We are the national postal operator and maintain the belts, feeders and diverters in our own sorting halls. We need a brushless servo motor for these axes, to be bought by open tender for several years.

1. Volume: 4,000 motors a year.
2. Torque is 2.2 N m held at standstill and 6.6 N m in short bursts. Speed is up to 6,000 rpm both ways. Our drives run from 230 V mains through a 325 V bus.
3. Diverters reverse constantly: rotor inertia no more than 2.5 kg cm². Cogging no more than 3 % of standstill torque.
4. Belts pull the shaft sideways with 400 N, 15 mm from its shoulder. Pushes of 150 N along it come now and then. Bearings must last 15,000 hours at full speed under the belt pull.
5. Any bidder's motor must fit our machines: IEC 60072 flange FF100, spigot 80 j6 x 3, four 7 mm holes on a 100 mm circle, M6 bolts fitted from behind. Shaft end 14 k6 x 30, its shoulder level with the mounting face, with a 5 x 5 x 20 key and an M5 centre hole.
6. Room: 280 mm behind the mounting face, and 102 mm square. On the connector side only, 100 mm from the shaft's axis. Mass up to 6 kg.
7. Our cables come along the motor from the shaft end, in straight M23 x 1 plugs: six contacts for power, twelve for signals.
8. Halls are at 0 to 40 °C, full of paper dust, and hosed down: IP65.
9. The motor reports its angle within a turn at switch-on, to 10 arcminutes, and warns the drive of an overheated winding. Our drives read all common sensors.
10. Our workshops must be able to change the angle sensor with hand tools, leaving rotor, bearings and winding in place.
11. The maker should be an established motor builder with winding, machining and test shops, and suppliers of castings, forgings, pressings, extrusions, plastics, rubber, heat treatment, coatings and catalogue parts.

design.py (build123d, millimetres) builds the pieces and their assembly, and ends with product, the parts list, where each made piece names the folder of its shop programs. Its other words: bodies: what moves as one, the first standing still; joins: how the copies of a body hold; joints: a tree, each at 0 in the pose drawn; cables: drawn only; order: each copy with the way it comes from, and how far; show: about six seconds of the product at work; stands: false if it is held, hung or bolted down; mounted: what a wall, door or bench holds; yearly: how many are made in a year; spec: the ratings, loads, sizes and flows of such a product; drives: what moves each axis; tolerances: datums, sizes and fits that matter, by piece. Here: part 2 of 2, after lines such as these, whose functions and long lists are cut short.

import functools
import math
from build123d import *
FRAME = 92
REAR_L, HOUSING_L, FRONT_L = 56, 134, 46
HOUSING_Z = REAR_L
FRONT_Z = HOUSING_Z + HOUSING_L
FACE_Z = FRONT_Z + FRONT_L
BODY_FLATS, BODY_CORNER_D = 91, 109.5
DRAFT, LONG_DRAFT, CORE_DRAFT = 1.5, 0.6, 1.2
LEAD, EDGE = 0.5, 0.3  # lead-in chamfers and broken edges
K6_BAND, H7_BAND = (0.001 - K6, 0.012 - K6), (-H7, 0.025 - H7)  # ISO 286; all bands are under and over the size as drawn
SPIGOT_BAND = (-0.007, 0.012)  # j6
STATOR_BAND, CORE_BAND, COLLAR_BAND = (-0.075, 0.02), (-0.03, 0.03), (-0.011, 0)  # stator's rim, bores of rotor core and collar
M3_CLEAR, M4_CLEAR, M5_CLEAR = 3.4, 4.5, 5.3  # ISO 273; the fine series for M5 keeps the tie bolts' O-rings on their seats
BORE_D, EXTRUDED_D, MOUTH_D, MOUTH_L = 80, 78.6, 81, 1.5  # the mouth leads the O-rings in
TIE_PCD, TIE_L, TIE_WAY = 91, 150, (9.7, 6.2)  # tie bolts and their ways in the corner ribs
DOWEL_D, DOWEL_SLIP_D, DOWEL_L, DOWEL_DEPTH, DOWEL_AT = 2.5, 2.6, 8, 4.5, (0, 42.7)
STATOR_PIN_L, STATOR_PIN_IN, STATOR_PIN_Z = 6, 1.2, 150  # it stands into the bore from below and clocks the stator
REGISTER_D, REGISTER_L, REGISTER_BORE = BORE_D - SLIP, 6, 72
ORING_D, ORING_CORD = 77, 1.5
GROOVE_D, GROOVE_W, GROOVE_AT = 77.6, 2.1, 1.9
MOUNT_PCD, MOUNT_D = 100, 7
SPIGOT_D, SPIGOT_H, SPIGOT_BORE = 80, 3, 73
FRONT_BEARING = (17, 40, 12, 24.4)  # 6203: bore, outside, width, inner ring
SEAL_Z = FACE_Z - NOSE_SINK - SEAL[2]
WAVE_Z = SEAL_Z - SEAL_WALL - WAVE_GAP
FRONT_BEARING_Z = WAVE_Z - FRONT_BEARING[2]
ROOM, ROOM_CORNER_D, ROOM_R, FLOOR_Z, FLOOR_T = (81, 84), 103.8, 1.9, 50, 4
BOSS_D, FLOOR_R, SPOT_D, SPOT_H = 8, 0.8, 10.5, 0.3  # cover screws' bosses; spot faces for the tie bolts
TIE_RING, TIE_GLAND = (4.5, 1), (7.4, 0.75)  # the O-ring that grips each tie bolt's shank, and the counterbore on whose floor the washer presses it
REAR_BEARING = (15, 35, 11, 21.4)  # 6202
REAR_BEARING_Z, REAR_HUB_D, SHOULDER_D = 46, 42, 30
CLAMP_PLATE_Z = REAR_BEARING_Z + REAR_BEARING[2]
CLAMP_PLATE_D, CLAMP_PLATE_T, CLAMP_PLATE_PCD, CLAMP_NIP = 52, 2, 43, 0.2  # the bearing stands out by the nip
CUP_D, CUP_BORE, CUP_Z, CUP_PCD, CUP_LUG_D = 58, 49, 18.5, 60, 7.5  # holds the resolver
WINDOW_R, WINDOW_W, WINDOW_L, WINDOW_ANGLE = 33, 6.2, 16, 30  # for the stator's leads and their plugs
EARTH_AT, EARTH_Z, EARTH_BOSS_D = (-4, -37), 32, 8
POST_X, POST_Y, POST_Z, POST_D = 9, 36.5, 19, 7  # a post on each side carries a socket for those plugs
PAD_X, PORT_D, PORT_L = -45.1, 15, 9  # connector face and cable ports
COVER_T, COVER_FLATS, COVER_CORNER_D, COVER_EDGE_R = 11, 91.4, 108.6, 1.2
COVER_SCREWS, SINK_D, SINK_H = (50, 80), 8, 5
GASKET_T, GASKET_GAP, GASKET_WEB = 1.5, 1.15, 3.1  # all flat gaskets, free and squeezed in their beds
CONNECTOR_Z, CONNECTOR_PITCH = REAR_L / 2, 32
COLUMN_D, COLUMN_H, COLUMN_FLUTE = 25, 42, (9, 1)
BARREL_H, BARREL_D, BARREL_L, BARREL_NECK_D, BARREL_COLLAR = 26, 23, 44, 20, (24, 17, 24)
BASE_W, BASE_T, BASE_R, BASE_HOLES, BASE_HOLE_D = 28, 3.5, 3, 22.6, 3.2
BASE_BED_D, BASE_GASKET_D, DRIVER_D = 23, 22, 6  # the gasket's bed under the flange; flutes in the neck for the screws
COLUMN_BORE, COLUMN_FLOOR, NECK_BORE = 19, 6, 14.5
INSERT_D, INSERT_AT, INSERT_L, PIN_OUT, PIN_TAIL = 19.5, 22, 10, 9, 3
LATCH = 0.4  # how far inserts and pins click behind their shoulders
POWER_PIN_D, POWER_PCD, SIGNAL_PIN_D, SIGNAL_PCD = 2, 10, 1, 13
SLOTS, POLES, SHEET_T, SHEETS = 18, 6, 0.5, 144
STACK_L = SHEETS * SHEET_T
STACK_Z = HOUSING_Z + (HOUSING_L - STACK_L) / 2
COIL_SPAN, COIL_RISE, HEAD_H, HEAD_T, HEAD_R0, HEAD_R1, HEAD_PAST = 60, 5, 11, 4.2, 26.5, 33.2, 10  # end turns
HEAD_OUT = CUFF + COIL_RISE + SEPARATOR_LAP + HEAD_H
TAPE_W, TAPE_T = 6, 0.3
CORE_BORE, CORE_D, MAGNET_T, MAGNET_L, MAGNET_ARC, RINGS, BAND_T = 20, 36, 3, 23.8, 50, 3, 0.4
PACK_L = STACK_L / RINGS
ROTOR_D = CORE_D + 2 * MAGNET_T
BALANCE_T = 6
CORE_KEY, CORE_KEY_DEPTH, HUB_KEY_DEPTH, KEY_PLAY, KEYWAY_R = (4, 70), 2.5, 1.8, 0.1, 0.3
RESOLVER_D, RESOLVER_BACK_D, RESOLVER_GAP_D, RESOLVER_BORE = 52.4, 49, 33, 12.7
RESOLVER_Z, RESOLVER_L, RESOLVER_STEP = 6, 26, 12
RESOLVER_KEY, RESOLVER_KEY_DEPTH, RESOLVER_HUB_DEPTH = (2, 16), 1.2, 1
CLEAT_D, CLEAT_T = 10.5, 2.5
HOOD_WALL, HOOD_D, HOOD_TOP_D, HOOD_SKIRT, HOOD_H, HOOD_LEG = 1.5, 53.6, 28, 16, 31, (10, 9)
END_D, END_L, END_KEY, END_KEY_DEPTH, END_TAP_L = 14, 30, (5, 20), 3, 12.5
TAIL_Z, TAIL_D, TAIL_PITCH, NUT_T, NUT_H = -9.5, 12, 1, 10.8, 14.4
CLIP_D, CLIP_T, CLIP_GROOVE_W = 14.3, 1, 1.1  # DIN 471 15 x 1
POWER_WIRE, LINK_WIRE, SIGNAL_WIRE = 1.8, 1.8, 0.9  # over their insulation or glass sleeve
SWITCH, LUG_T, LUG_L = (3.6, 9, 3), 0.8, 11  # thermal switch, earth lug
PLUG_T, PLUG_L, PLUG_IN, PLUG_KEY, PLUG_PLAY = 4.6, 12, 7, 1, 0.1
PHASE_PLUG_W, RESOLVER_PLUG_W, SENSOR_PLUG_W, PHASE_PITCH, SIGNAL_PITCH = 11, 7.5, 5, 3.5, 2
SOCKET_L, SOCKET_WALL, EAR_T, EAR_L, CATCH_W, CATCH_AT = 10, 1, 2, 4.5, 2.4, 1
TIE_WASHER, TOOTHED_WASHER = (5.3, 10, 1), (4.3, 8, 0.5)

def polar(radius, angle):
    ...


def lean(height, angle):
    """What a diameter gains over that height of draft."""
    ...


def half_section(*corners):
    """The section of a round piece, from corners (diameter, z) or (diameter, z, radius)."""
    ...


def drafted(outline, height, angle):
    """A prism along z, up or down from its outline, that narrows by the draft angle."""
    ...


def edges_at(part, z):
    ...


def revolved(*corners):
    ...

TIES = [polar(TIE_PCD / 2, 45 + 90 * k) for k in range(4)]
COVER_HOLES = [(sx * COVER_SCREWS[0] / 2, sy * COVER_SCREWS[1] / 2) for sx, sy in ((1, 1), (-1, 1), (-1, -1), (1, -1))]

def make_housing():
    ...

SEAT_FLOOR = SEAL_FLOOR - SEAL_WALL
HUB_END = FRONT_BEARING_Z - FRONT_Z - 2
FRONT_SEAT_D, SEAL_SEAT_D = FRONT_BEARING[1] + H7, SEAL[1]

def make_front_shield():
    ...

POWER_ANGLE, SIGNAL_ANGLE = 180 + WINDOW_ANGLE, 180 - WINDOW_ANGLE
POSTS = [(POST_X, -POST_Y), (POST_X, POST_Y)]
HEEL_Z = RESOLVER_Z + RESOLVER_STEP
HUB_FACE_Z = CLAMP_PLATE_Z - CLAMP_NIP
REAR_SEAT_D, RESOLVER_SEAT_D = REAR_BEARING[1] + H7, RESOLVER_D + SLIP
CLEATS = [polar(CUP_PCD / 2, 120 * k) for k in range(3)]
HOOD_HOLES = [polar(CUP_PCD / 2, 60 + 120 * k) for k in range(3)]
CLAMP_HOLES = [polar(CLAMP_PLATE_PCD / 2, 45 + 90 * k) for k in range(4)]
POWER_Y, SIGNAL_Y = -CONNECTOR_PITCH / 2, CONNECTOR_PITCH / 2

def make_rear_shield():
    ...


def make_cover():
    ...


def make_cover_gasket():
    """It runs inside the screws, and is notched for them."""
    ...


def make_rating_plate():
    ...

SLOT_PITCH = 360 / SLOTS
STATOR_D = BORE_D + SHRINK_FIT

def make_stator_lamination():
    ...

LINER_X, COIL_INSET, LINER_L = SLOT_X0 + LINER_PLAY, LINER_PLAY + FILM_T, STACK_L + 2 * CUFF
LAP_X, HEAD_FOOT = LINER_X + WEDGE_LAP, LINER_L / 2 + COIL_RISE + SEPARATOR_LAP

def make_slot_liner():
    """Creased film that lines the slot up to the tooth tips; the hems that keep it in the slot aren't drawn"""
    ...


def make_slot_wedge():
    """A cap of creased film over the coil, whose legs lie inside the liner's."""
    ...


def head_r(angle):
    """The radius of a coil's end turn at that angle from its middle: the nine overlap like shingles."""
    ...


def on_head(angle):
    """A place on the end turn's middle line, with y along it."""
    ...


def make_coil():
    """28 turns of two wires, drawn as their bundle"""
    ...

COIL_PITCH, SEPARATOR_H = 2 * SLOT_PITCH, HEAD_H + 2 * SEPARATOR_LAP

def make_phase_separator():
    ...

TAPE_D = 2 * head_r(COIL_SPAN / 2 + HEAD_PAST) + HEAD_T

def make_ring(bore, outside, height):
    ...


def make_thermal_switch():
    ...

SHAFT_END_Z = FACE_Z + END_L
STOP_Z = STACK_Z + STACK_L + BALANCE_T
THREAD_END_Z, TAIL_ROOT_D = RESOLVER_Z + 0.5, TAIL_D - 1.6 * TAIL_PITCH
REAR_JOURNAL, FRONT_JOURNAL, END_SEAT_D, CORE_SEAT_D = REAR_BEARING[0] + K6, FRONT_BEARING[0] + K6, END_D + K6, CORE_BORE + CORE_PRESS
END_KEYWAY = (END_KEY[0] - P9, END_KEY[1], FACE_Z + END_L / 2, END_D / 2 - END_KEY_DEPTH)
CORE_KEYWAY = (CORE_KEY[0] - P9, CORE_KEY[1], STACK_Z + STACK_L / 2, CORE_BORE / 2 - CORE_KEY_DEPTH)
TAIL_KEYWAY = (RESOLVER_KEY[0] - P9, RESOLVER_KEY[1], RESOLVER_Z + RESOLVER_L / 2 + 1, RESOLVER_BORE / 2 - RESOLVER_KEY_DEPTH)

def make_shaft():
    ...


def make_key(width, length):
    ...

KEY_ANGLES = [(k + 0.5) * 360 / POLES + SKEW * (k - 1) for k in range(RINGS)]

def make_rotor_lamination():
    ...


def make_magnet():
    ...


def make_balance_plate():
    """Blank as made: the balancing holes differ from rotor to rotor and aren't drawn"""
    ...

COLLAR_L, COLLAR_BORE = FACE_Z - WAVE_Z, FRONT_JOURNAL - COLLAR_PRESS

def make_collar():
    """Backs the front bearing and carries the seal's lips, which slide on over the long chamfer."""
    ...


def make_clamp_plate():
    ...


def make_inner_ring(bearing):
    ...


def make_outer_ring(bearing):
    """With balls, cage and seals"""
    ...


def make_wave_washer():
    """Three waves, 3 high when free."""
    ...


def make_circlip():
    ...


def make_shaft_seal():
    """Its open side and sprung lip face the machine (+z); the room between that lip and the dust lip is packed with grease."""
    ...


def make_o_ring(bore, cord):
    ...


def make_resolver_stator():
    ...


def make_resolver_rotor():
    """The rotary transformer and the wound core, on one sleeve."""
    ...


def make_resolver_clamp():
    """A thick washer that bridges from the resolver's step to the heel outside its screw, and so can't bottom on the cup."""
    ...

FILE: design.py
def hood_body(inset):
    shoulder = HOOD_D - lean(HOOD_SKIRT, DRAFT)
    return revolved((0, 0), (HOOD_D - 2 * inset, 0), (shoulder - 2 * inset, 0.4 * inset - HOOD_SKIRT, 3 - inset),
                    (HOOD_TOP_D - 0.8 * inset, inset - HOOD_H, 3 - inset), (0, inset - HOOD_H))


def make_resolver_shield():
    """A cone on three legs, which keeps the leads off the turning nut."""
    leg_w, leg_h = HOOD_LEG
    with BuildPart() as hood:
        add(hood_body(0))
        # The skirt is cut back between the legs
        with BuildSketch() as gaps:
            Circle(HOOD_D / 2 + 2)
            with PolarLocations(HOOD_D / 2, 3, 60):
                Rectangle(HOOD_D / 2, leg_w, mode=Mode.SUBTRACT)
        add(drafted(gaps.sketch, -leg_h, 2 * DRAFT), mode=Mode.SUBTRACT)
        with BuildSketch() as foot:
            SlotCenterToCenter(6, leg_w - 2)
        with PolarLocations(CUP_PCD / 2 - 3, 3, 60):
            add(drafted(foot.sketch, -HOOD_WALL - 0.5, DRAFT))
        add(hood_body(HOOD_WALL), mode=Mode.SUBTRACT)
        revolve(half_section((0, 0), (RESOLVER_D + 1, 0), (RESOLVER_D + 0.6, -0.9), (0, -0.9)), mode=Mode.SUBTRACT)  # clears the resolver's step
        with Locations(*HOOD_HOLES):
            Cylinder(M3_CLEAR / 2, 6, mode=Mode.SUBTRACT)
    return hood.part


# ---------------------------------------------------------------- receptacles: z away from the motor, y along the barrel

BASE_GRID = (BASE_HOLES, BASE_HOLES, 2, 2)
BARREL = Plane((0, 0, BARREL_H), x_dir=(1, 0, 0), z_dir=(0, 1, 0))
POWER_PINS = [polar(POWER_PCD / 2, 30 + 60 * k) for k in range(6)]
SIGNAL_PINS = [polar(SIGNAL_PCD / 2, 30 + 40 * k) for k in range(9)] + [polar(SIGNAL_PCD / 6, 30 + 120 * k) for k in range(3)]


def make_connector_gasket():
    with BuildPart() as gasket:
        with BuildSketch():
            Circle(BASE_GASKET_D / 2)
            Circle(PORT_D / 2, mode=Mode.SUBTRACT)
        extrude(amount=GASKET_T)
    return gasket.part


def make_connector_elbow():
    """Flange, column and barrel are one fixed shell; the M23 x 1 thread on its barrel isn't drawn"""
    collar_d, collar_from, collar_to = BARREL_COLLAR
    flute_r, flute_h = COLUMN_FLUTE
    insert_end = INSERT_AT + INSERT_L
    with BuildPart() as elbow:
        revolve(half_section((0, BASE_T), (COLUMN_D, BASE_T), (COLUMN_D, COLUMN_H, 0.6), (0, COLUMN_H)))
        with Locations((0, flute_h - COLUMN_D / 2 - flute_r, COLUMN_H)):
            Cylinder(flute_r, 2 * COLUMN_H, mode=Mode.SUBTRACT)
        with BuildSketch():
            RectangleRounded(BASE_W, BASE_W, BASE_R)
        extrude(amount=BASE_T)
        with Locations(BARREL):
            add(revolved(
                (0, 0), (BARREL_NECK_D, 0), (BARREL_NECK_D, collar_from), (collar_d - 1, collar_from + 1, 1.5), (collar_d - 1, collar_to - 2), (collar_d, collar_to - 2),
                (collar_d, collar_to), (BARREL_D, collar_to), (BARREL_D, BARREL_L - 4), (BARREL_D - 1, BARREL_L - 3.5), (BARREL_D - 1, BARREL_L - 2.5),
                (BARREL_D, BARREL_L - 2.5), (BARREL_D, BARREL_L, LEAD), (0, BARREL_L)))
            add(revolved(
                (0, 0), (NECK_BORE, 0), (NECK_BORE, collar_from - 2), (INSERT_D - 3, collar_from), (INSERT_D - 3, INSERT_AT), (INSERT_D, INSERT_AT), (INSERT_D, insert_end),
                (INSERT_D - 2 * LATCH, insert_end), (INSERT_D, insert_end + 2), (INSERT_D, BARREL_L), (0, BARREL_L)), mode=Mode.SUBTRACT)
        revolve(half_section(
            (0, 0), (BASE_BED_D, 0), (BASE_BED_D, GASKET_GAP), (PORT_D, GASKET_GAP), (PORT_D, COLUMN_FLOOR), (COLUMN_BORE, COLUMN_FLOOR + 2),
            (COLUMN_BORE, COLUMN_H - 2.5), (0, COLUMN_H - 2.5)), mode=Mode.SUBTRACT)
        with Locations((0, 0, COLUMN_H)):
            with GridLocations(*BASE_GRID):
                CounterBoreHole(BASE_HOLE_D / 2, DRIVER_D / 2, COLUMN_H - BASE_T)
    return elbow.part


def make_insert(pins, pin_d):
    with BuildPart() as insert:
        with BuildSketch():
            Circle(INSERT_D / 2)
            with Locations(*pins):
                Circle(pin_d / 2, mode=Mode.SUBTRACT)
        extrude(amount=INSERT_L)
    return insert.part


def make_pin(d):
    tip = INSERT_L + PIN_OUT
    with BuildPart() as pin:
        revolve(half_section((0, -PIN_TAIL), (d + 1, -PIN_TAIL), (d + 1, 0), (d, 0), (d, INSERT_L), (d + 2 * LATCH, INSERT_L), (d, INSERT_L + 1),
                             (d, tip, 0.4 * d), (0, tip)))
    return pin.part


def make_earth_lug():
    with BuildPart() as lug:
        with BuildSketch():
            Circle(4)
            with Locations((-4, 0)):
                Rectangle(6, 3)
            Circle(4.3 / 2, mode=Mode.SUBTRACT)
        extrude(amount=-LUG_T)
        with Locations(Location((1 - LUG_L + 1.5, 0, -1.7), (0, 90, 0))):
            Cylinder(1.7, 5)
    return lug.part


def make_toothed_washer():
    """DIN 6797 A, pressed flat."""
    bore, outside, thickness = TOOTHED_WASHER
    with BuildPart() as washer:
        add(make_ring(bore, outside, thickness))
        with PolarLocations(outside / 2, 8):
            Box(1.8, 1.2, 3 * thickness, mode=Mode.SUBTRACT)
    return washer.part


# ---------------------------------------------------------------- plugs and sockets: the origin lies in the socket's back, and its mouth faces -z

SOCKET_T = PLUG_T + PLUG_PLAY + 2 * SOCKET_WALL
PLUG_NOSE, CATCH_Z = PLUG_IN - SOCKET_L, CATCH_AT - SOCKET_L


def plug_outline(width, z, play=0):
    """One corner is cut off, as a key."""
    with BuildSketch(Plane.XY.offset(z)) as outline:
        Rectangle(width + play, PLUG_T + play)
        chamfer(outline.vertices().group_by(Axis.Y)[0].sort_by(Axis.X)[0], PLUG_KEY)
    return outline.sketch


def catch(width):
    """The barb of a socket's latch: a ramp toward the mouth, a square face behind it."""
    with BuildPart() as barb:
        with BuildSketch(Plane.YZ):
            face = (PLUG_T + PLUG_PLAY) / 2
            Polygon((face, CATCH_Z - CATCH_AT), (face, CATCH_Z), (face - LATCH - PLUG_PLAY / 2, CATCH_Z), align=None)
        extrude(amount=width / 2, both=True)
    return barb.part


def make_plug(width):
    """Its crimped contacts aren't drawn"""
    with BuildPart() as plug:
        extrude(plug_outline(width, PLUG_NOSE), -PLUG_L)
        chamfer(edges_at(plug, PLUG_NOSE), EDGE)
        add(catch(CATCH_W + 2 * PLUG_PLAY), mode=Mode.SUBTRACT)
    return plug.part


def bays(*widths):
    """Where the middles of those plugs lie in their socket, from its screw."""
    steps = [width + PLUG_PLAY + SOCKET_WALL for width in widths]
    return [-EAR_L - SOCKET_WALL / 2 - sum(steps[:k]) - step / 2 for k, step in enumerate(steps)]


def make_socket(*widths):
    """A bay with a latch for each plug, and an ear for one screw; its contacts aren't drawn"""
    middles = bays(*widths)
    far = middles[-1] - (widths[-1] + PLUG_PLAY) / 2 - SOCKET_WALL
    with BuildPart() as socket:
        with BuildSketch():
            SlotCenterPoint((-EAR_L / 2, 0), (0, 0), SOCKET_T)
            Circle(M3_CLEAR / 2, mode=Mode.SUBTRACT)
        extrude(amount=-EAR_T)
        with Locations((far, 0, 0)):
            Box(-EAR_L - far, SOCKET_T, SOCKET_L, align=(Align.MIN, Align.CENTER, Align.MAX))
        for x, width in zip(middles, widths):
            extrude(Pos(x, 0) * plug_outline(width, PLUG_NOSE, PLUG_PLAY), -PLUG_IN, mode=Mode.SUBTRACT)
            with Locations(*[(x + side * (CATCH_W + LEAD) / 2, SOCKET_T / 2, PLUG_NOSE) for side in (-1, 1)]):
                Box(LEAD, 3 * SOCKET_WALL, PLUG_IN, align=(Align.CENTER, Align.CENTER, Align.MAX), mode=Mode.SUBTRACT)
            with Locations((x, 0, 0)):
                add(catch(CATCH_W))
    return socket.part


# ---------------------------------------------------------------- fasteners

def make_cap_screw(d, length):
    """ISO 4762."""
    head_d, socket = {3: (5.5, 2.5), 4: (7, 3), 5: (8.5, 4)}[d]
    with BuildPart() as screw:
        revolve(half_section((0, -length), (0.76 * d, -length), (d, 0.12 * d - length), (d, 0), (head_d, 0), (head_d, 0.9 * d), (head_d - 0.2 * d, d), (0, d)))
        with BuildSketch(Plane.XY.offset(d)):
            RegularPolygon(socket / 2, 6, major_radius=False)
        extrude(amount=-0.55 * d, mode=Mode.SUBTRACT)
    return screw.part


def make_nut():
    """M12 x 1, locked by its nylon ring."""
    with BuildPart() as nut:
        with BuildSketch():
            RegularPolygon(18 / 2, 6, major_radius=False)
        extrude(amount=NUT_H)
        revolve(half_section(
            (TAIL_D, 0), (17.8, 0), (21.2, 1.3), (21.2, NUT_T - 1.3), (17.8, NUT_T), (16.9, NUT_T), (14.4, NUT_H), (TAIL_D, NUT_H)), mode=Mode.INTERSECT)
    return nut.part


def make_dowel(length):
    with BuildPart() as dowel:
        revolve(half_section((0, 0), (DOWEL_D - 0.5, 0), (DOWEL_D, 0.25), (DOWEL_D, length - 0.25), (DOWEL_D - 0.5, length), (0, length)))
    return dowel.part


# ---------------------------------------------------------------- places

AXIS = Location((0, 0, FRAME / 2), (-90, 0, 0))  # the motor lies on its side, the shaft toward +y


def at(z, x=0, y=0, turn=0, flip=False):
    """A place on the motor; a flipped screw goes in from behind."""
    return AXIS * Pos(x, y, z) * Rot(Z=turn) * Rot(X=180 * flip)


def receptacle(y, lift=0):
    return AXIS * Location(Plane((PAD_X - lift, y, CONNECTOR_Z), x_dir=(0, -1, 0), z_dir=(-1, 0, 0)))


def insert_place(y):
    return receptacle(y) * Location(BARREL) * Pos(Z=INSERT_AT)


def key_place(keyway, turn=0):
    _, _, middle, floor = keyway
    return at(middle, turn=turn) * Pos(Y=-floor) * Rot(X=90)


def coil_angle(coil):
    """Coils are counted from the power window; every third belongs to the same phase."""
    return POWER_ANGLE + coil * COIL_PITCH


KEY_UP = -90
RECEPTACLES = (POWER_Y, SIGNAL_Y)
MID_Z, HEAD_Z = STACK_Z + STACK_L / 2, STACK_Z - HEAD_OUT
PACK = SHEETS // RINGS
SENSED, SWITCH_AT = (7, 6, 5), 20  # one coil of each phase carries a thermal switch, that far along its end turn
(PHASE_X,), (RESOLVER_X, SENSOR_X) = bays(PHASE_PLUG_W), bays(RESOLVER_PLUG_W, SENSOR_PLUG_W)
TIE_Z = FLOOR_Z + SPOT_H - TIE_WASHER[2]
GASKET_SINK = (GASKET_T - GASKET_GAP) / 2  # gaskets keep their free thickness, and reach this far into both faces

if __name__ == "__main__":
    stator_lamination, rotor_lamination = make_stator_lamination(), make_rotor_lamination()
    liner, wedge, separator, coil, magnet, switch = make_slot_liner(), make_slot_wedge(), make_phase_separator(), make_coil(), make_magnet(), make_thermal_switch()
    tape, balance_plate, core_key = make_ring(TAPE_D, TAPE_D + 2 * TAPE_T, TAPE_W), make_balance_plate(), make_key(*CORE_KEY)
    o_ring, tie_ring, dowel = make_o_ring(ORING_D, ORING_CORD), make_o_ring(*TIE_RING), make_dowel(DOWEL_L)
    tie_bolt, tie_washer, cover_screw, m3x8, m3x10 = make_cap_screw(5, TIE_L), make_ring(*TIE_WASHER), make_cap_screw(4, 16), make_cap_screw(3, 8), make_cap_screw(3, 10)
    clamp, base_gasket, elbow = make_resolver_clamp(), make_connector_gasket(), make_connector_elbow()
    power_pin, signal_pin = make_pin(POWER_PIN_D), make_pin(SIGNAL_PIN_D)
    phase_socket, sensor_socket = [at(POST_Z, *post) for post in POSTS]
    assembly = Compound(children=[
        at(HOUSING_Z) * make_housing(),  # Housing-1
        at(FRONT_Z) * make_front_shield(),  # Front shield-1
        at(0) * make_rear_shield(),  # Rear shield-1
        at(0) * make_cover(),  # Cover-1
        at(-GASKET_SINK) * make_cover_gasket(),  # Cover gasket-1
        *[at(SINK_H - COVER_T, x, y, flip=True) * cover_screw for x, y in COVER_HOLES],  # Cover screw
        *[at(TIE_Z, x, y, flip=True) * tie_bolt for x, y in TIES],  # Tie bolt
        *[at(TIE_Z, x, y) * tie_washer for x, y in TIES],  # Tie washer
        *[at(FLOOR_Z + SPOT_H + TIE_GLAND[1] / 2, x, y) * tie_ring for x, y in TIES],  # Tie O-ring
        *[at(z - DOWEL_L / 2, *DOWEL_AT) * dowel for z in (HOUSING_Z, FRONT_Z)],  # Dowel
        at(STATOR_PIN_Z, y=BORE_D / 2 - STATOR_PIN_IN) * Rot(X=-90) * make_dowel(STATOR_PIN_L),  # Stator pin-1
        *[at(z) * o_ring for z in (HOUSING_Z + GROOVE_AT + GROOVE_W / 2, FRONT_Z - GROOVE_AT - GROOVE_W / 2)],  # O-ring
        at(MID_Z, -BODY_FLATS / 2) * Rot(Y=-90) * Rot(Z=90) * make_rating_plate(),  # Rating plate-1
        *[at(STACK_Z + k * SHEET_T) * stator_lamination for k in range(SHEETS)],  # Stator lamination
        *[at(MID_Z, turn=k * SLOT_PITCH) * liner for k in range(SLOTS)],  # Slot liner
        *[at(MID_Z, turn=k * SLOT_PITCH) * wedge for k in range(SLOTS)],  # Slot wedge
        *[at(MID_Z, turn=coil_angle(k)) * coil for k in range(SLOTS // 2)],  # Coil
        *[at(MID_Z + side * (HEAD_FOOT + HEAD_H / 2), turn=coil_angle(k)) * separator for side in (-1, 1) for k in range(SLOTS // 2)],  # Phase separator
        *[at(MID_Z + side * (HEAD_FOOT + TAPE_W / 2) - TAPE_W / 2) * tape for side in (-1, 1)],  # End-turn tape
        *[at(HEAD_Z, turn=coil_angle(k)) * on_head(SWITCH_AT) * switch for k in SENSED],  # Thermal switch
        phase_socket * make_socket(PHASE_PLUG_W),  # Phase socket-1
        phase_socket * Pos(PHASE_X, 0) * make_plug(PHASE_PLUG_W),  # Phase plug-1
        sensor_socket * make_socket(RESOLVER_PLUG_W, SENSOR_PLUG_W),  # Sensor socket-1
        sensor_socket * Pos(RESOLVER_X, 0) * make_plug(RESOLVER_PLUG_W),  # Resolver plug-1
        sensor_socket * Pos(SENSOR_X, 0) * make_plug(SENSOR_PLUG_W),  # Sensor plug-1
        *[at(POST_Z - EAR_T, x, y, flip=True) * m3x8 for x, y in POSTS],  # Socket screw
        at(0) * make_shaft(),  # Shaft-1
        key_place(END_KEYWAY) * make_key(*END_KEY),  # Drive key-1
        *[key_place(CORE_KEYWAY, turn) * core_key for turn in (0, 180)],  # Core key
        key_place(TAIL_KEYWAY) * make_key(*RESOLVER_KEY),  # Resolver key-1
        *[at(STACK_Z + k * SHEET_T, turn=KEY_UP - KEY_ANGLES[k // PACK]) * rotor_lamination for k in range(SHEETS)],  # Rotor lamination
        *[at(z) * balance_plate for z in (STACK_Z - BALANCE_T, STACK_Z + STACK_L)],  # Balance plate
        *[at(STACK_Z + (k + 0.5) * PACK_L - MAGNET_L / 2, turn=KEY_UP - KEY_ANGLES[k] + p * 360 / POLES) * magnet for k in range(RINGS) for p in range(POLES)],  # Magnet
        at(STACK_Z - BALANCE_T + LEAD) * make_ring(ROTOR_D, ROTOR_D + 2 * BAND_T, STACK_L + 2 * (BALANCE_T - LEAD)),  # Rotor band-1
        at(FRONT_BEARING_Z) * make_inner_ring(FRONT_BEARING),  # Front bearing inner-1
        at(FRONT_BEARING_Z) * make_outer_ring(FRONT_BEARING),  # Front bearing outer-1
        at(WAVE_Z) * make_collar(),  # Collar-1
        at(WAVE_Z) * make_wave_washer(),  # Wave washer-1
        at(SEAL_Z) * make_shaft_seal(),  # Shaft seal-1
        at(REAR_BEARING_Z) * make_inner_ring(REAR_BEARING),  # Rear bearing inner-1
        at(REAR_BEARING_Z) * make_outer_ring(REAR_BEARING),  # Rear bearing outer-1
        at(CLAMP_PLATE_Z) * make_clamp_plate(),  # Clamp plate-1
        *[at(CLAMP_PLATE_Z + CLAMP_PLATE_T, x, y) * m3x10 for x, y in CLAMP_HOLES],  # Clamp plate screw
        at(REAR_BEARING_Z - CLIP_T) * make_circlip(),  # Circlip-1
        at(RESOLVER_Z) * make_resolver_rotor(),  # Resolver rotor-1
        at(RESOLVER_Z, flip=True) * make_nut(),  # Resolver nut-1
        at(RESOLVER_Z) * make_resolver_stator(),  # Resolver stator-1
        *[at(HEEL_Z, x, y) * clamp for x, y in CLEATS],  # Resolver clamp
        *[at(HEEL_Z - CLEAT_T, x, y, flip=True) * m3x8 for x, y in CLEATS],  # Resolver screw
        at(CUP_Z) * make_resolver_shield(),  # Resolver shield-1
        *[at(CUP_Z - HOOD_WALL - 0.5, x, y, flip=True) * m3x8 for x, y in HOOD_HOLES],  # Shield screw
        at(EARTH_Z, *EARTH_AT) * make_earth_lug(),  # Earth lug-1
        at(EARTH_Z - LUG_T, *EARTH_AT, flip=True) * make_toothed_washer(),  # Toothed washer-1
        at(EARTH_Z - LUG_T - TOOTHED_WASHER[2], *EARTH_AT, flip=True) * make_cap_screw(4, 8),  # Earth screw-1
        *[receptacle(y, -GASKET_SINK) * base_gasket for y in RECEPTACLES],  # Connector gasket
        *[receptacle(y) * Pos(Z=BASE_T) * hole * m3x8 for y in RECEPTACLES for hole in GridLocations(*BASE_GRID)],  # Connector screw
        receptacle(POWER_Y) * elbow,  # Power elbow-1
        insert_place(POWER_Y) * make_insert(POWER_PINS, POWER_PIN_D),  # Power insert-1
        *[insert_place(POWER_Y) * Pos(x, y) * power_pin for x, y in POWER_PINS],  # Power pin
        receptacle(SIGNAL_Y) * elbow,  # Signal elbow-1
        insert_place(SIGNAL_Y) * make_insert(SIGNAL_PINS, SIGNAL_PIN_D),  # Signal insert-1
        *[insert_place(SIGNAL_Y) * Pos(x, y) * signal_pin for x, y in SIGNAL_PINS],  # Signal pin
    ])


# ---------------------------------------------------------------- product

def copies(name, count, first=1):
    return [f"{name}-{k}" for k in range(first, first + count)]


def spot(x, y, z):
    """A point of the motor, in the product's frame."""
    return [round(v, 2) for v in (x, z, FRAME / 2 - y)]


def lead(d, finish, *stations):
    """A wire through stations (point, direction), given on the motor."""
    return {"d": d, "finish": finish, "through": [["frame", spot(*p), [round(v, 3) for v in (w[0], w[2], -w[1])]] for p, w in stations]}


BACK, FORTH, OUT = (0, 0, -1), (0, 0, 1), (-1, 0, 0)


def around(radius, angle, z, way=1, climb=0):
    """A station on a circle about the axis, heading along it, and by climb toward the shaft's end."""
    return (*polar(radius, angle), z), (*polar(1, angle + 90 * way), climb)


def to_pin(y, pin):
    """From a port, up the elbow, to a pin's crimp barrel."""
    across, low = pin
    port = (y - 0.8 * across, CONNECTOR_Z + 0.8 * low)
    barrel = PAD_X - BARREL_H
    return [((PAD_X + 1, *port), OUT), ((barrel + 0.8 * low + 9, *port), OUT), ((barrel + 0.8 * low, port[0], port[1] + 9), FORTH),
            ((barrel + low, y - across, CONNECTOR_Z + INSERT_AT - PIN_TAIL), FORTH)]


def to_plug(x, y, lane):
    """The loop of slack in the cover's hollow, by which a plug is drawn out of the mouth, and down into the plug's back."""
    back, side = POST_Z + PLUG_NOSE - PLUG_L, math.copysign(1, y)
    return [((x / 2 - 14, side * (lane - 6), back - 8), (0.8, 0.6 * side, 0)), ((x, y, back), FORTH)]


def from_socket(x, y, lane, depth):
    """From a socket's back, between a clamp's lug and a cover screw's boss, toward the port."""
    side = math.copysign(1, y)
    return [((x, y, POST_Z), FORTH), ((x - 7, side * lane, depth), OUT), ((-20.5 - 0.6 * (lane - POST_Y), side * (33.3 + 0.8 * (lane - POST_Y)), depth), (-0.8, -0.6 * side, 0))]


def phase_leads(finish, k, along, pin):
    """From coil k (-1, 0 or 1) through the window to the plug, and from the socket to the receptacle."""
    x, y = polar(WINDOW_R, POWER_ANGLE + 6 * k)
    pole = (POST_X + PHASE_X + k * PHASE_PITCH, -POST_Y)
    lane = POST_Y + k * (POWER_WIRE + 0.1)
    return [lead(POWER_WIRE, finish, ((*polar(head_r(along), coil_angle(k) + along), HEAD_Z), BACK), ((x, y, FLOOR_Z - 2), BACK), ((x, y, RESOLVER_Z + 2), BACK), *to_plug(*pole, lane)),
            lead(POWER_WIRE, finish, *from_socket(*pole, lane, POST_Z + 6), *to_pin(POWER_Y, pin))]


def link(first, last, along, layer=1, short=(4, 4)):
    """A sleeved wire over the rear end turns and their separators, from the end of one coil to the start of another.
    Its ends stop that many degrees short of the place along each coil, so that a coil's two ends lie apart."""
    way = math.copysign(1, last - first)
    places = (along + way * short[0], along - way * short[1])
    start, end = coil_angle(first) + places[0], coil_angle(last) + places[1]
    count = math.ceil(abs(end - start) / 30)
    run = [around(head_r(along), start + (end - start) * k / count, HEAD_Z - SWITCH[2] - (layer - 0.4) * LINK_WIRE, way) for k in range(1, count)]
    return lead(LINK_WIRE, "yellow plastic", around(head_r(places[0]), start, HEAD_Z - 0.3, way, -1), *run, around(head_r(places[1]), end, HEAD_Z - 0.3, way, 1))


def resolver_leads(finish, k, pin):
    """From the resolver's side to its plug, and from the socket to the receptacle."""
    angle, row = SIGNAL_ANGLE + 2.5 * (2.5 - k), k % 2 - 0.5
    pole = (POST_X + RESOLVER_X + (k // 2 - 1) * SIGNAL_PITCH, POST_Y + row * SIGNAL_PITCH)
    return [lead(SIGNAL_WIRE, finish, ((*polar(RESOLVER_BACK_D / 2, angle), CUP_Z - 4), (*polar(1, angle), 0)), ((*polar(CUP_D / 2 + 1, angle), RESOLVER_Z + 2), BACK),
                 *to_plug(*pole, POST_Y - 2 + k / 2)),
            lead(SIGNAL_WIRE, finish, *from_socket(*pole, pole[1], POST_Z + 5.5 + k // 2), *to_pin(SIGNAL_Y, pin))]


def at_switch(coil, end, way):
    """A station at one end of the thermal switch on that coil."""
    along = SWITCH_AT + end * math.degrees(SWITCH[1] / 2 / head_r(SWITCH_AT))
    return around(head_r(along), coil_angle(coil) + along, HEAD_Z - SWITCH[2] + SIGNAL_WIRE / 2, way)


def sensor_leads():
    """From the plug through the three thermal switches in series and back, and from the socket to the receptacle."""
    first, last = SENSED[0], SENSED[-1]
    home = [at_switch(last, -1, -1), ((*polar(WINDOW_R - 3, coil_angle(last) + 2), HEAD_Z - 7), BACK),
            *[around(WINDOW_R + 1.5, coil_angle(k) + SWITCH_AT - 15, FLOOR_Z + FLOOR_T + 3) for k in SENSED[-2::-1]]]
    out = [at_switch(first, 1, 1), ((*polar(WINDOW_R + 1, coil_angle(first) + SWITCH_AT + 15), HEAD_Z - 7), BACK)]
    leads = [lead(SIGNAL_WIRE, "white plastic", at_switch(a, -1, -1), at_switch(b, 1, -1)) for a, b in zip(SENSED, SENSED[1:])]
    for side, start, pin in ((1, home, SIGNAL_PINS[2]), (-1, out, SIGNAL_PINS[1])):
        x, y = polar(WINDOW_R + 1, SIGNAL_ANGLE - 3 * side)
        pole = (POST_X + SENSOR_X + side * SIGNAL_PITCH / 2, POST_Y)
        leads += [lead(SIGNAL_WIRE, "white plastic", *start, ((x, y, FLOOR_Z), BACK), ((x, y, RESOLVER_Z + 2), BACK), *to_plug(*pole, POST_Y + 2 + side / 2)),
                  lead(SIGNAL_WIRE, "white plastic", *from_socket(*pole, POST_Y + side, POST_Z + 4.5), *to_pin(SIGNAL_Y, pin))]
    return leads


def put(names, way, travel, **how):
    return {"put": [names] if isinstance(names, str) else names, "from": way, "travel": travel, **how}


def wound(names):
    return {"put": names, "in_place": "wound"}


def made(folder, material, finish, **more):
    return {"folder": folder, "material": material, "finish": finish, **more}


def bought(name, material, finish, grams, **more):
    return {"bought": name, "material": material, "finish": finish, "grams": grams, **more}


def fits(*seats):
    """A piece's round fits, each as (diameter, z, band)."""
    return {"features": [{"at": [d / 2, 0, z], "size": band} for d, z, band in seats]}


FRONT, BEHIND, ABOVE, BELOW, SIDE = [0, 1, 0], [0, -1, 0], [0, 0, 1], [0, 0, -1], [-1, 0, 0]
PAINT, SHELL = "#4a4f58 paint", "#565c68 paint"
STATOR_SHEETS, ROTOR_SHEETS = copies("Stator lamination", SHEETS), copies("Rotor lamination", SHEETS)
PACKS = [ROTOR_SHEETS[k * PACK:(k + 1) * PACK] for k in range(RINGS)]
LINERS, WEDGES, COILS, MAGNETS = copies("Slot liner", SLOTS), copies("Slot wedge", SLOTS), copies("Coil", SLOTS // 2), copies("Magnet", RINGS * POLES)
KEYS = ["Drive key-1", *copies("Core key", 2), "Resolver key-1"]
SEPARATORS, SWITCHES = copies("Phase separator", SLOTS), copies("Thermal switch", len(SENSED))
POWER_UNIT = "M23 x 1 fixed right-angle flange receptacle, 6 pins, 630 V 20 A, shell bonded to its earth pin"
SIGNAL_UNIT = "M23 x 1 fixed right-angle flange receptacle, 12 pins, 160 V 7 A"
RESOLVER_UNIT = "frameless resolver size 21 with keyway, one speed, 4 V 5 kHz, ratio 0.5, error up to 7 arcminutes, zero marked on stator within 1 degree"
FRONT_BEARING_UNIT, REAR_BEARING_UNIT = [f"ball bearing {size}-2RS C3, grease for 150 C" for size in (6203, 6202)]

product = {
    "name": "Brushless servo motor, 92 mm frame",
    "yearly": 4000,
    "pieces": {
        "Housing": made("housing", "aluminium 6063-T6", PAINT),
        "Front shield": made("front_shield", "aluminium A380", PAINT),
        "Rear shield": made("rear_shield", "aluminium A380", PAINT),

        "Cover": made("cover", "aluminium A380", PAINT),
        "Cover gasket": made("cover_gasket", "rubber NBR", "black rubber"),
        "Rating plate": made("rating_plate", "aluminium 5052-H32", "aluminium"),
        "Stator lamination": made("stator_lamination", "electrical steel M400-50A", "steel"),
        "Slot liner": made("slot_liner", "PET", "white plastic", flexible=True),
        "Slot wedge": made("slot_wedge", "PET", "white plastic", flexible=True),
        "Phase separator": made("phase_separator", "PET", "white plastic", flexible=True),
        "Shaft": made("shaft", "steel C45", "steel", threads=[{"male": True, "d": TAIL_D, "pitch": TAIL_PITCH, "from": [0, 0, TAIL_Z], "to": [0, 0, THREAD_END_Z]}]),
        "Rotor lamination": made("rotor_lamination", "electrical steel M400-50A", "steel"),
        "Balance plate": made("balance_plate", "aluminium 6061-T6", "aluminium"),
        "Collar": made("collar", "bearing steel 100Cr6", "steel"),
        "Clamp plate": made("clamp_plate", "spring steel", "blackened steel"),
        "Resolver clamp": made("resolver_clamp", "free-cutting steel 11SMnPb30", "zinc steel"),
        "Resolver shield": made("resolver_shield", "PA6-GF30", "black plastic"),
        "Connector gasket": made("connector_gasket", "rubber NBR", "black rubber"),
        "Coil": bought("enamelled copper winding wire 0.71, class 200, 15 m", "copper", "copper", 52),
        "End-turn tape": bought("glass binding tape 6 x 0.3", "fabric", "white fabric", 1),
        "Rotor band": bought("resin-filled glass banding tape", "fabric", "#c8b26a plastic", 8),  # hard once its resin is baked
        "Magnet": bought("NdFeB N35SH arc magnet R21 x R18 x 23.8, 50 degrees, unmagnetised", "steel", "nickel", 9.1),
        "Thermal switch": bought("winding thermal switch, opens at 130 C, 250 V 2 A", "PBT-GF30", "white plastic", 1),
        "Phase plug": bought("keyed crimp plug, 3 poles, 600 V 14 A", "PA6 V0", "white plastic", 1),
        "Phase socket": bought("keyed latching socket with screw ear, 3 poles, 600 V 14 A", "PA6 V0", "white plastic", 1),
        "Resolver plug": bought("keyed crimp plug, 6 poles, 50 V 2 A", "PA6", "white plastic", 0.6),
        "Sensor plug": bought("keyed crimp plug, 2 poles, 50 V 2 A", "PA6", "white plastic", 0.3),
        "Sensor socket": bought("keyed latching socket with screw ear, 6 + 2 poles, 50 V 2 A", "PA6", "white plastic", 1),
        "Front bearing inner": bought(FRONT_BEARING_UNIT, "bearing steel 100Cr6", "steel", 18),
        "Front bearing outer": bought(FRONT_BEARING_UNIT, "bearing steel 100Cr6", "steel", 47),
        "Rear bearing inner": bought(REAR_BEARING_UNIT, "bearing steel 100Cr6", "steel", 13),
        "Rear bearing outer": bought(REAR_BEARING_UNIT, "bearing steel 100Cr6", "steel", 32),
        "Wave washer": bought("bearing preload wave washer 33 x 39.1 x 0.5, free height 3", "spring steel", "blackened steel", 1.4, flexible=True),
        "Circlip": bought("circlip DIN 471 15 x 1", "spring steel", "blackened steel", 0.7, flexible=True),
        "Shaft seal": bought("radial shaft seal with dust lip DIN 3760 AS 22 x 35 x 7 FKM, stainless spring", "rubber FKM", "#5a3a2a rubber", 7),
        "O-ring": {"bought": "ORING 77x1.5", "material": "rubber NBR"},
        "Tie O-ring": {"bought": "ORING 4.5x1", "material": "rubber NBR"},
        "Drive key": bought("parallel key DIN 6885 A 5 x 5 x 20", "steel C45", "steel", 3.7),
        "Core key": bought("round-ended parallel key 4 x 4 x 70, of DIN 6880 key steel", "steel C45", "steel", 8.7),
        "Resolver key": bought("parallel key DIN 6885 A 2 x 2 x 16", "steel C45", "steel", 0.5),
        "Resolver stator": bought(RESOLVER_UNIT, "steel", "steel", 150),  # like its rotor, laminated iron with copper windings
        "Resolver rotor": bought(RESOLVER_UNIT, "steel", "brass", 90),
        "Resolver nut": {"bought": "ISO10511 M12x1"},
        "Power elbow": bought(POWER_UNIT, "zinc", SHELL, 72),
        "Power insert": bought(POWER_UNIT, "PBT-GF30", "black plastic", 4),
        "Power pin": bought(POWER_UNIT, "brass", "gold", 0.7),
        "Signal elbow": bought(SIGNAL_UNIT, "zinc", SHELL, 72),
        "Signal insert": bought(SIGNAL_UNIT, "PBT-GF30", "black plastic", 4),
        "Signal pin": bought(SIGNAL_UNIT, "brass", "gold", 0.2),
        "Earth lug": bought("crimp ring terminal M4, 1 mm2", "copper", "tin", 0.7),
        "Toothed washer": bought("toothed lock washer DIN 6797 A 4.3", "spring steel", "zinc steel", 0.1),
        "Tie washer": {"bought": "ISO7089 M5"},
        # Tie bolts take 3 N m, the resolver nut 6, cover screws 1.5 and M3 screws 0.6, or 0.2 on plastic; every screw goes in with threadlocker, which no join lists
        "Tie bolt": bought(f"socket-head motor tie bolt M5 x {TIE_L}, class 10.9", "bolt steel 23MnB4", "zinc steel", 25,
                           threads=[{"male": True, "d": 5, "pitch": 0.8, "from": [0, 0, 22 - TIE_L], "to": [0, 0, -TIE_L]}]),
        "Cover screw": {"bought": "ISO4762 M4x16", "finish": PAINT},
        "Earth screw": {"bought": "ISO4762 M4x8"},
        "Clamp plate screw": {"bought": "ISO4762 M3x10"},
        "Resolver screw": {"bought": "ISO4762 M3x8"},
        "Shield screw": {"bought": "ISO4762 M3x8"},
        "Connector screw": {"bought": "ISO4762 M3x8"},
        "Socket screw": {"bought": "ISO4762 M3x8"},
        "Dowel": {"bought": f"ISO2338 {DOWEL_D}x{DOWEL_L}"},
        "Stator pin": {"bought": f"ISO2338 {DOWEL_D}x{STATOR_PIN_L}"},
    },
    "tolerances": {
        "Housing": fits((BORE_D, HOUSING_L / 2, "JS7"), (BORE_D, REGISTER_L / 2, "JS7")),
        "Front shield": fits((SPIGOT_D, FRONT_L + SPIGOT_H / 2, SPIGOT_BAND), (FRONT_SEAT_D, (HUB_END + SEAT_FLOOR) / 2, H7_BAND)),
        "Rear shield": fits((REAR_SEAT_D, (REAR_BEARING_Z + HUB_FACE_Z) / 2, H7_BAND)),
        "Shaft": fits((END_SEAT_D, FACE_Z + END_L / 2, K6_BAND), (FRONT_JOURNAL, WAVE_Z, K6_BAND), (REAR_JOURNAL, (REAR_BEARING_Z + HUB_FACE_Z) / 2, K6_BAND)),
        "Collar": fits((COLLAR_BORE, COLLAR_L / 2, COLLAR_BAND)),
        "Stator lamination": fits((STATOR_D, SHEET_T / 2, STATOR_BAND)),
        "Rotor lamination": fits((CORE_BORE, SHEET_T / 2, CORE_BAND)),
    },
    "bodies": {
        "frame": ["Housing-1"],
        "rotor": ["Shaft-1", *KEYS, *ROTOR_SHEETS, *copies("Balance plate", 2), *MAGNETS, "Rotor band-1", "Front bearing inner-1",
                  "Collar-1", "Rear bearing inner-1", "Circlip-1", "Resolver rotor-1", "Resolver nut-1"],
    },
    "joins": [
        *[[a, b, "weld"] for a, b in zip(STATOR_SHEETS, STATOR_SHEETS[1:])],
        *[[sheet, "Housing-1", "press"] for sheet in STATOR_SHEETS[PACK // 4::PACK // 2]],
        *[[liner, STATOR_SHEETS[SHEETS // 2], "glue"] for liner in LINERS],
        *[[COILS[k], LINERS[(round((POWER_ANGLE + side * COIL_SPAN / 2) / SLOT_PITCH) + 2 * k) % SLOTS], "glue"] for k in range(len(COILS)) for side in (-1, 1)],
        *[[WEDGES[(round((POWER_ANGLE + side * COIL_SPAN / 2) / SLOT_PITCH) + 2 * k) % SLOTS], COILS[k], "glue"] for k in range(len(COILS)) for side in (-1, 1)],
        *[[tape, COILS[0], "tie"] for tape in copies("End-turn tape", 2)],
        *[[separator, COILS[k % len(COILS)], "glue"] for k, separator in enumerate(SEPARATORS)],
        *[[switch, COILS[k], "glue"] for switch, k in zip(SWITCHES, SENSED)],
        ["Phase plug-1", "Phase socket-1", "snap"], ["Resolver plug-1", "Sensor socket-1", "snap"], ["Sensor plug-1", "Sensor socket-1", "snap"],
        *[[a, b, "glue"] for pack in PACKS for a, b in zip(pack, pack[1:])],
        *[[pack[PACK // 2], "Shaft-1", "press"] for pack in PACKS],
        *[[plate, "Shaft-1", "glue"] for plate in copies("Balance plate", 2)],  # aluminium would lose a press fit when hot
        *[[name, "Shaft-1", "press"] for name in ("Collar-1", "Front bearing inner-1", "Rear bearing inner-1")],
        # Keys in P9 keyways and m6 dowels in H7 holes are only tapped in, and are shut in by what goes over them; the same compound keeps the stator pin
        *[[key, "Shaft-1", "press"] for key in KEYS],
        *[[dowel, "Housing-1", "press"] for dowel in (*copies("Dowel", 2), "Stator pin-1")],
        *[[magnet, PACKS[k // POLES][PACK // 2], "glue"] for k, magnet in enumerate(MAGNETS)],
        *[["Rotor band-1", name, "glue"] for name in ("Magnet-1", *copies("Balance plate", 2))],  # its resin bonds it to all 18 magnets
        ["Shaft seal-1", "Front shield-1", "press"],
        ["Rating plate-1", "Housing-1", "glue"],
    ],
    "joints": [{"name": "shaft", "type": "hinge", "on": "frame", "moves": "rotor", "at": spot(0, 0, FACE_Z), "axis": FRONT}],
    "drives": [{"joint": "shaft", "by": ["Coil-1", "Magnet-1"], "rated": 2.2, "peak": 6.6, "speed": 36000, "brake": False}],
    # Supplies, all from the drive, which also holds the fuses, the current limit and the stop circuit:
    #   motor: 3 x 230 V from a 325 V bus, 4.3 A at stall, 13 A peak; power pins, phase socket and plug, U, V and W, by stranded 1 mm2 ETFE leads,
    #     which are brazed to the coils and tied into the end turns; the star point lies there too
    #   earth: a power pin to the lug on the rear shield, by 1 mm2. The tie bolts clamp the bare joint faces of both shields and the housing together,
    #     the housing is shrunk on to the bare stator, and cover and receptacles are screwed down on bare faces
    #   resolver: 4 V at 5 kHz, 50 mA, with sine and cosine back; six signal pins, through the sensor socket and the resolver plug
    #   thermal switches, one on each phase, in series: the drive's 24 V input, 10 mA; two signal pins, through the sensor socket and plug
    "cables": [
        *phase_leads("red plastic", -1, 26, POWER_PINS[2]), *phase_leads("yellow plastic", 0, 0, POWER_PINS[1]), *phase_leads("blue plastic", 1, -20, POWER_PINS[0]),
        link(-1, -4, -20), link(-4, -7, -20), link(0, 3, 20), link(3, 6, 20, short=(4, 16)), link(1, 4, 0), link(4, 7, 0),
        link(7, 6, -10, layer=2, short=(0, 0)), link(2, 6, -10, layer=2, short=(0, 0)),  # the star point
        lead(POWER_WIRE, "green plastic", ((EARTH_AT[0] - LUG_L, EARTH_AT[1], EARTH_Z - 1.7), OUT), ((-23, -32, EARTH_Z - 1.7), (-0.7, 0.7, 0)), *to_pin(POWER_Y, POWER_PINS[4])),
        *[wire for k, colour in enumerate(("red", "black", "yellow", "blue", "orange", "brown")) for wire in resolver_leads(f"{colour} plastic", k, SIGNAL_PINS[3 + k])],
        *sensor_leads(),
    ],
    "order": [
        put("Housing-1", ABOVE, 100),
        put("Stator pin-1", BELOW, 10),  # wet with retaining compound, which also seals its hole
        {"group": "stator", "steps": [
            *[put(sheet, FRONT, 5) for sheet in STATOR_SHEETS],
            put(LINERS, FRONT, LINER_L),
            *[wound([coil]) for coil in COILS],  # wound on a former, drawn in through the slots' mouths, and their ends pressed to shape
            put(WEDGES, FRONT, LINER_L + HEAD_OUT),  # they follow the coils in, before the end turns are shaped
            put(SEPARATORS[:len(COILS)], BEHIND, SEPARATOR_H + 2), put(SEPARATORS[len(COILS):], FRONT, SEPARATOR_H + 2),
            put(SWITCHES, BEHIND, 10),
            wound(copies("End-turn tape", 2)),
        ]},
        put("@stator", FRONT, FRONT_Z - HEAD_Z + SWITCH[2]),  # its rim wet with retaining compound, into the housing at 170 C, over the pin and down to the shoulder
        put("Dowel-1", BEHIND, 10), put("Dowel-2", FRONT, 10),
        *[{"group": f"pack {k + 1}", "steps": [put(sheet, FRONT, 5) for sheet in pack]} for k, pack in enumerate(PACKS)],
        {"group": "rear", "steps": [
            put("Rear shield-1", BEHIND, 10),
            put(["Rear bearing outer-1", "Rear bearing inner-1"], FRONT, 20),
            put("Clamp plate-1", FRONT, 10),
            put(copies("Clamp plate screw", 4), FRONT, 15),
            put("O-ring-1", FRONT, 10),
        ]},
        {"group": "rotor", "steps": [
            put("Shaft-1", FRONT, 10),
            put("Balance plate-2", BEHIND, STOP_Z - TAIL_Z + 3),
            put(["Core key-1", "Resolver key-1"], ABOVE, 10), put("Core key-2", BELOW, 10),
            # Seat, keys and bores are degreased and wet with retaining compound; all three packs go on before it sets, and the rear plate's seat is wiped clean
            *[put(f"@pack {k}", BEHIND, STACK_Z + k * PACK_L - TAIL_Z + 3) for k in range(RINGS, 0, -1)],
            put("Balance plate-1", BEHIND, STACK_Z - TAIL_Z + 3),
            *[put(magnet, [x, 0, -y], 10) for k, magnet in enumerate(MAGNETS) for x, y in [polar(1, KEY_UP - KEY_ANGLES[k // POLES] + k * 360 / POLES)]],
            wound(["Rotor band-1"]),
            # Here the rotor is magnetised, in a six-pole fixture that is stepped like the packs and locates it by the drive keyway
            # Then it is balanced to G2.5 (5 g mm) with a half key, by holes of 5 x 5 on a 32 circle in both plates: each takes off 4 g mm
            put(["Front bearing inner-1", "Front bearing outer-1"], FRONT, 60),
            put("Collar-1", FRONT, 50),
            put("@rear", BEHIND, REAR_L + REGISTER_L - TAIL_Z + 3),  # pressed on at the bench, in plain view, by a sleeve on the bearing's inner ring
            put("Circlip-1", BEHIND, 60),
        ]},
        # A centre in the shaft's end guides the rotor through the stator; the stator's two plugs are passed through the windows while the joint is still 40 open
        put("@rotor", BEHIND, SHAFT_END_Z - HOUSING_Z + 3),
        {"group": "front", "steps": [put("Front shield-1", FRONT, 10), put("Wave washer-1", BEHIND, 50), put("O-ring-2", BEHIND, 10)]},  # grease keeps the washer in the seat
        put("@front", FRONT, 90),
        # The greased O-ring keeps each washer on its bolt
        *[{"group": f"tie {k}", "steps": [put(f"Tie bolt-{k}", BEHIND, 10), put(f"Tie washer-{k}", FRONT, TIE_L + 2), put(f"Tie O-ring-{k}", FRONT, TIE_L + 2)]} for k in range(1, 5)],
        put([f"@tie {k}" for k in range(1, 5)], BEHIND, TIE_L + FLOOR_Z + 5),
        put("Shaft seal-1", FRONT, 45),
        put("Resolver rotor-1", BEHIND, 45),
        put("Resolver nut-1", BEHIND, 20),
        put("Resolver stator-1", BEHIND, 45),  # with its leads toward the signal port: pin and keys then give the commutation within 5 degrees
        put(copies("Resolver clamp", 3), BEHIND, 25),
        put(copies("Resolver screw", 3), BEHIND, 30),
        put(copies("Connector gasket", 2), SIDE, 10),
        # Each receptacle is wired on the bench, and its socket and the earth lug are passed in through the port
        put(["Power elbow-1", "Power insert-1", *copies("Power pin", len(POWER_PINS))], SIDE, 20),
        put(["Signal elbow-1", "Signal insert-1", *copies("Signal pin", len(SIGNAL_PINS))], SIDE, 20),
        put(copies("Connector screw", 8), SIDE, COLUMN_H + 8),
        put("Earth lug-1", BEHIND, 40),
        put("Toothed washer-1", BEHIND, 40),
        put("Earth screw-1", BEHIND, 45),
        put(["Phase socket-1", "Sensor socket-1"], BEHIND, 25),
        put(copies("Socket screw", 2), BEHIND, 30),
        put(["Phase plug-1", "Resolver plug-1", "Sensor plug-1"], BEHIND, 20),
        # Here direct current in two phases locks the rotor, the resolver's stator is turned to its zero (10 degrees are free each way), and its clamps are tightened
        # Then the rim of the rear shield's cup is scribed in line with the stator's zero mark; the line differs from motor to motor and isn't drawn
        put("Resolver shield-1", BEHIND, 35),
        put(copies("Shield screw", 3), BEHIND, 40),
        put("Cover gasket-1", BEHIND, 15),
        put("Cover-1", BEHIND, 20),
        put(copies("Cover screw", 4), BEHIND, 25),
        put("Drive key-1", ABOVE, 10),
        put("Rating plate-1", SIDE, 10),
    ],
    "show": [
        {"move": {"shaft": 90}, "seconds": 0.6}, {"move": {"shaft": 180}, "seconds": 0.6}, {"move": {"shaft": 270}, "seconds": 0.6},
        {"move": {"shaft": 1080}, "seconds": 2.2, "steady": True}, {"move": {"shaft": 0}, "seconds": 2},
    ],
    "stands": False,
    "mounted": ["Front shield-1"],  # by four M6 hexagon bolts from behind the flange, which an open spanner reaches beside the neck
    "spec": {
        "grams": 5000,
        "volts": 230,
        "ip": 65,
        "mates": [["Front shield-1", f"PCD {MOUNT_PCD}"]],
        "loads": [
            {"joint": "shaft", "newton_metres": 6.6},
            {"on": "Shaft-1", "newtons": 400, "way": [0, 0, -1], "at": spot(0, 0, FACE_Z + END_L / 2)},
            {"on": "Shaft-1", "newtons": 150, "way": BEHIND, "at": spot(0, 0, SHAFT_END_Z)},
        ],
    },
}
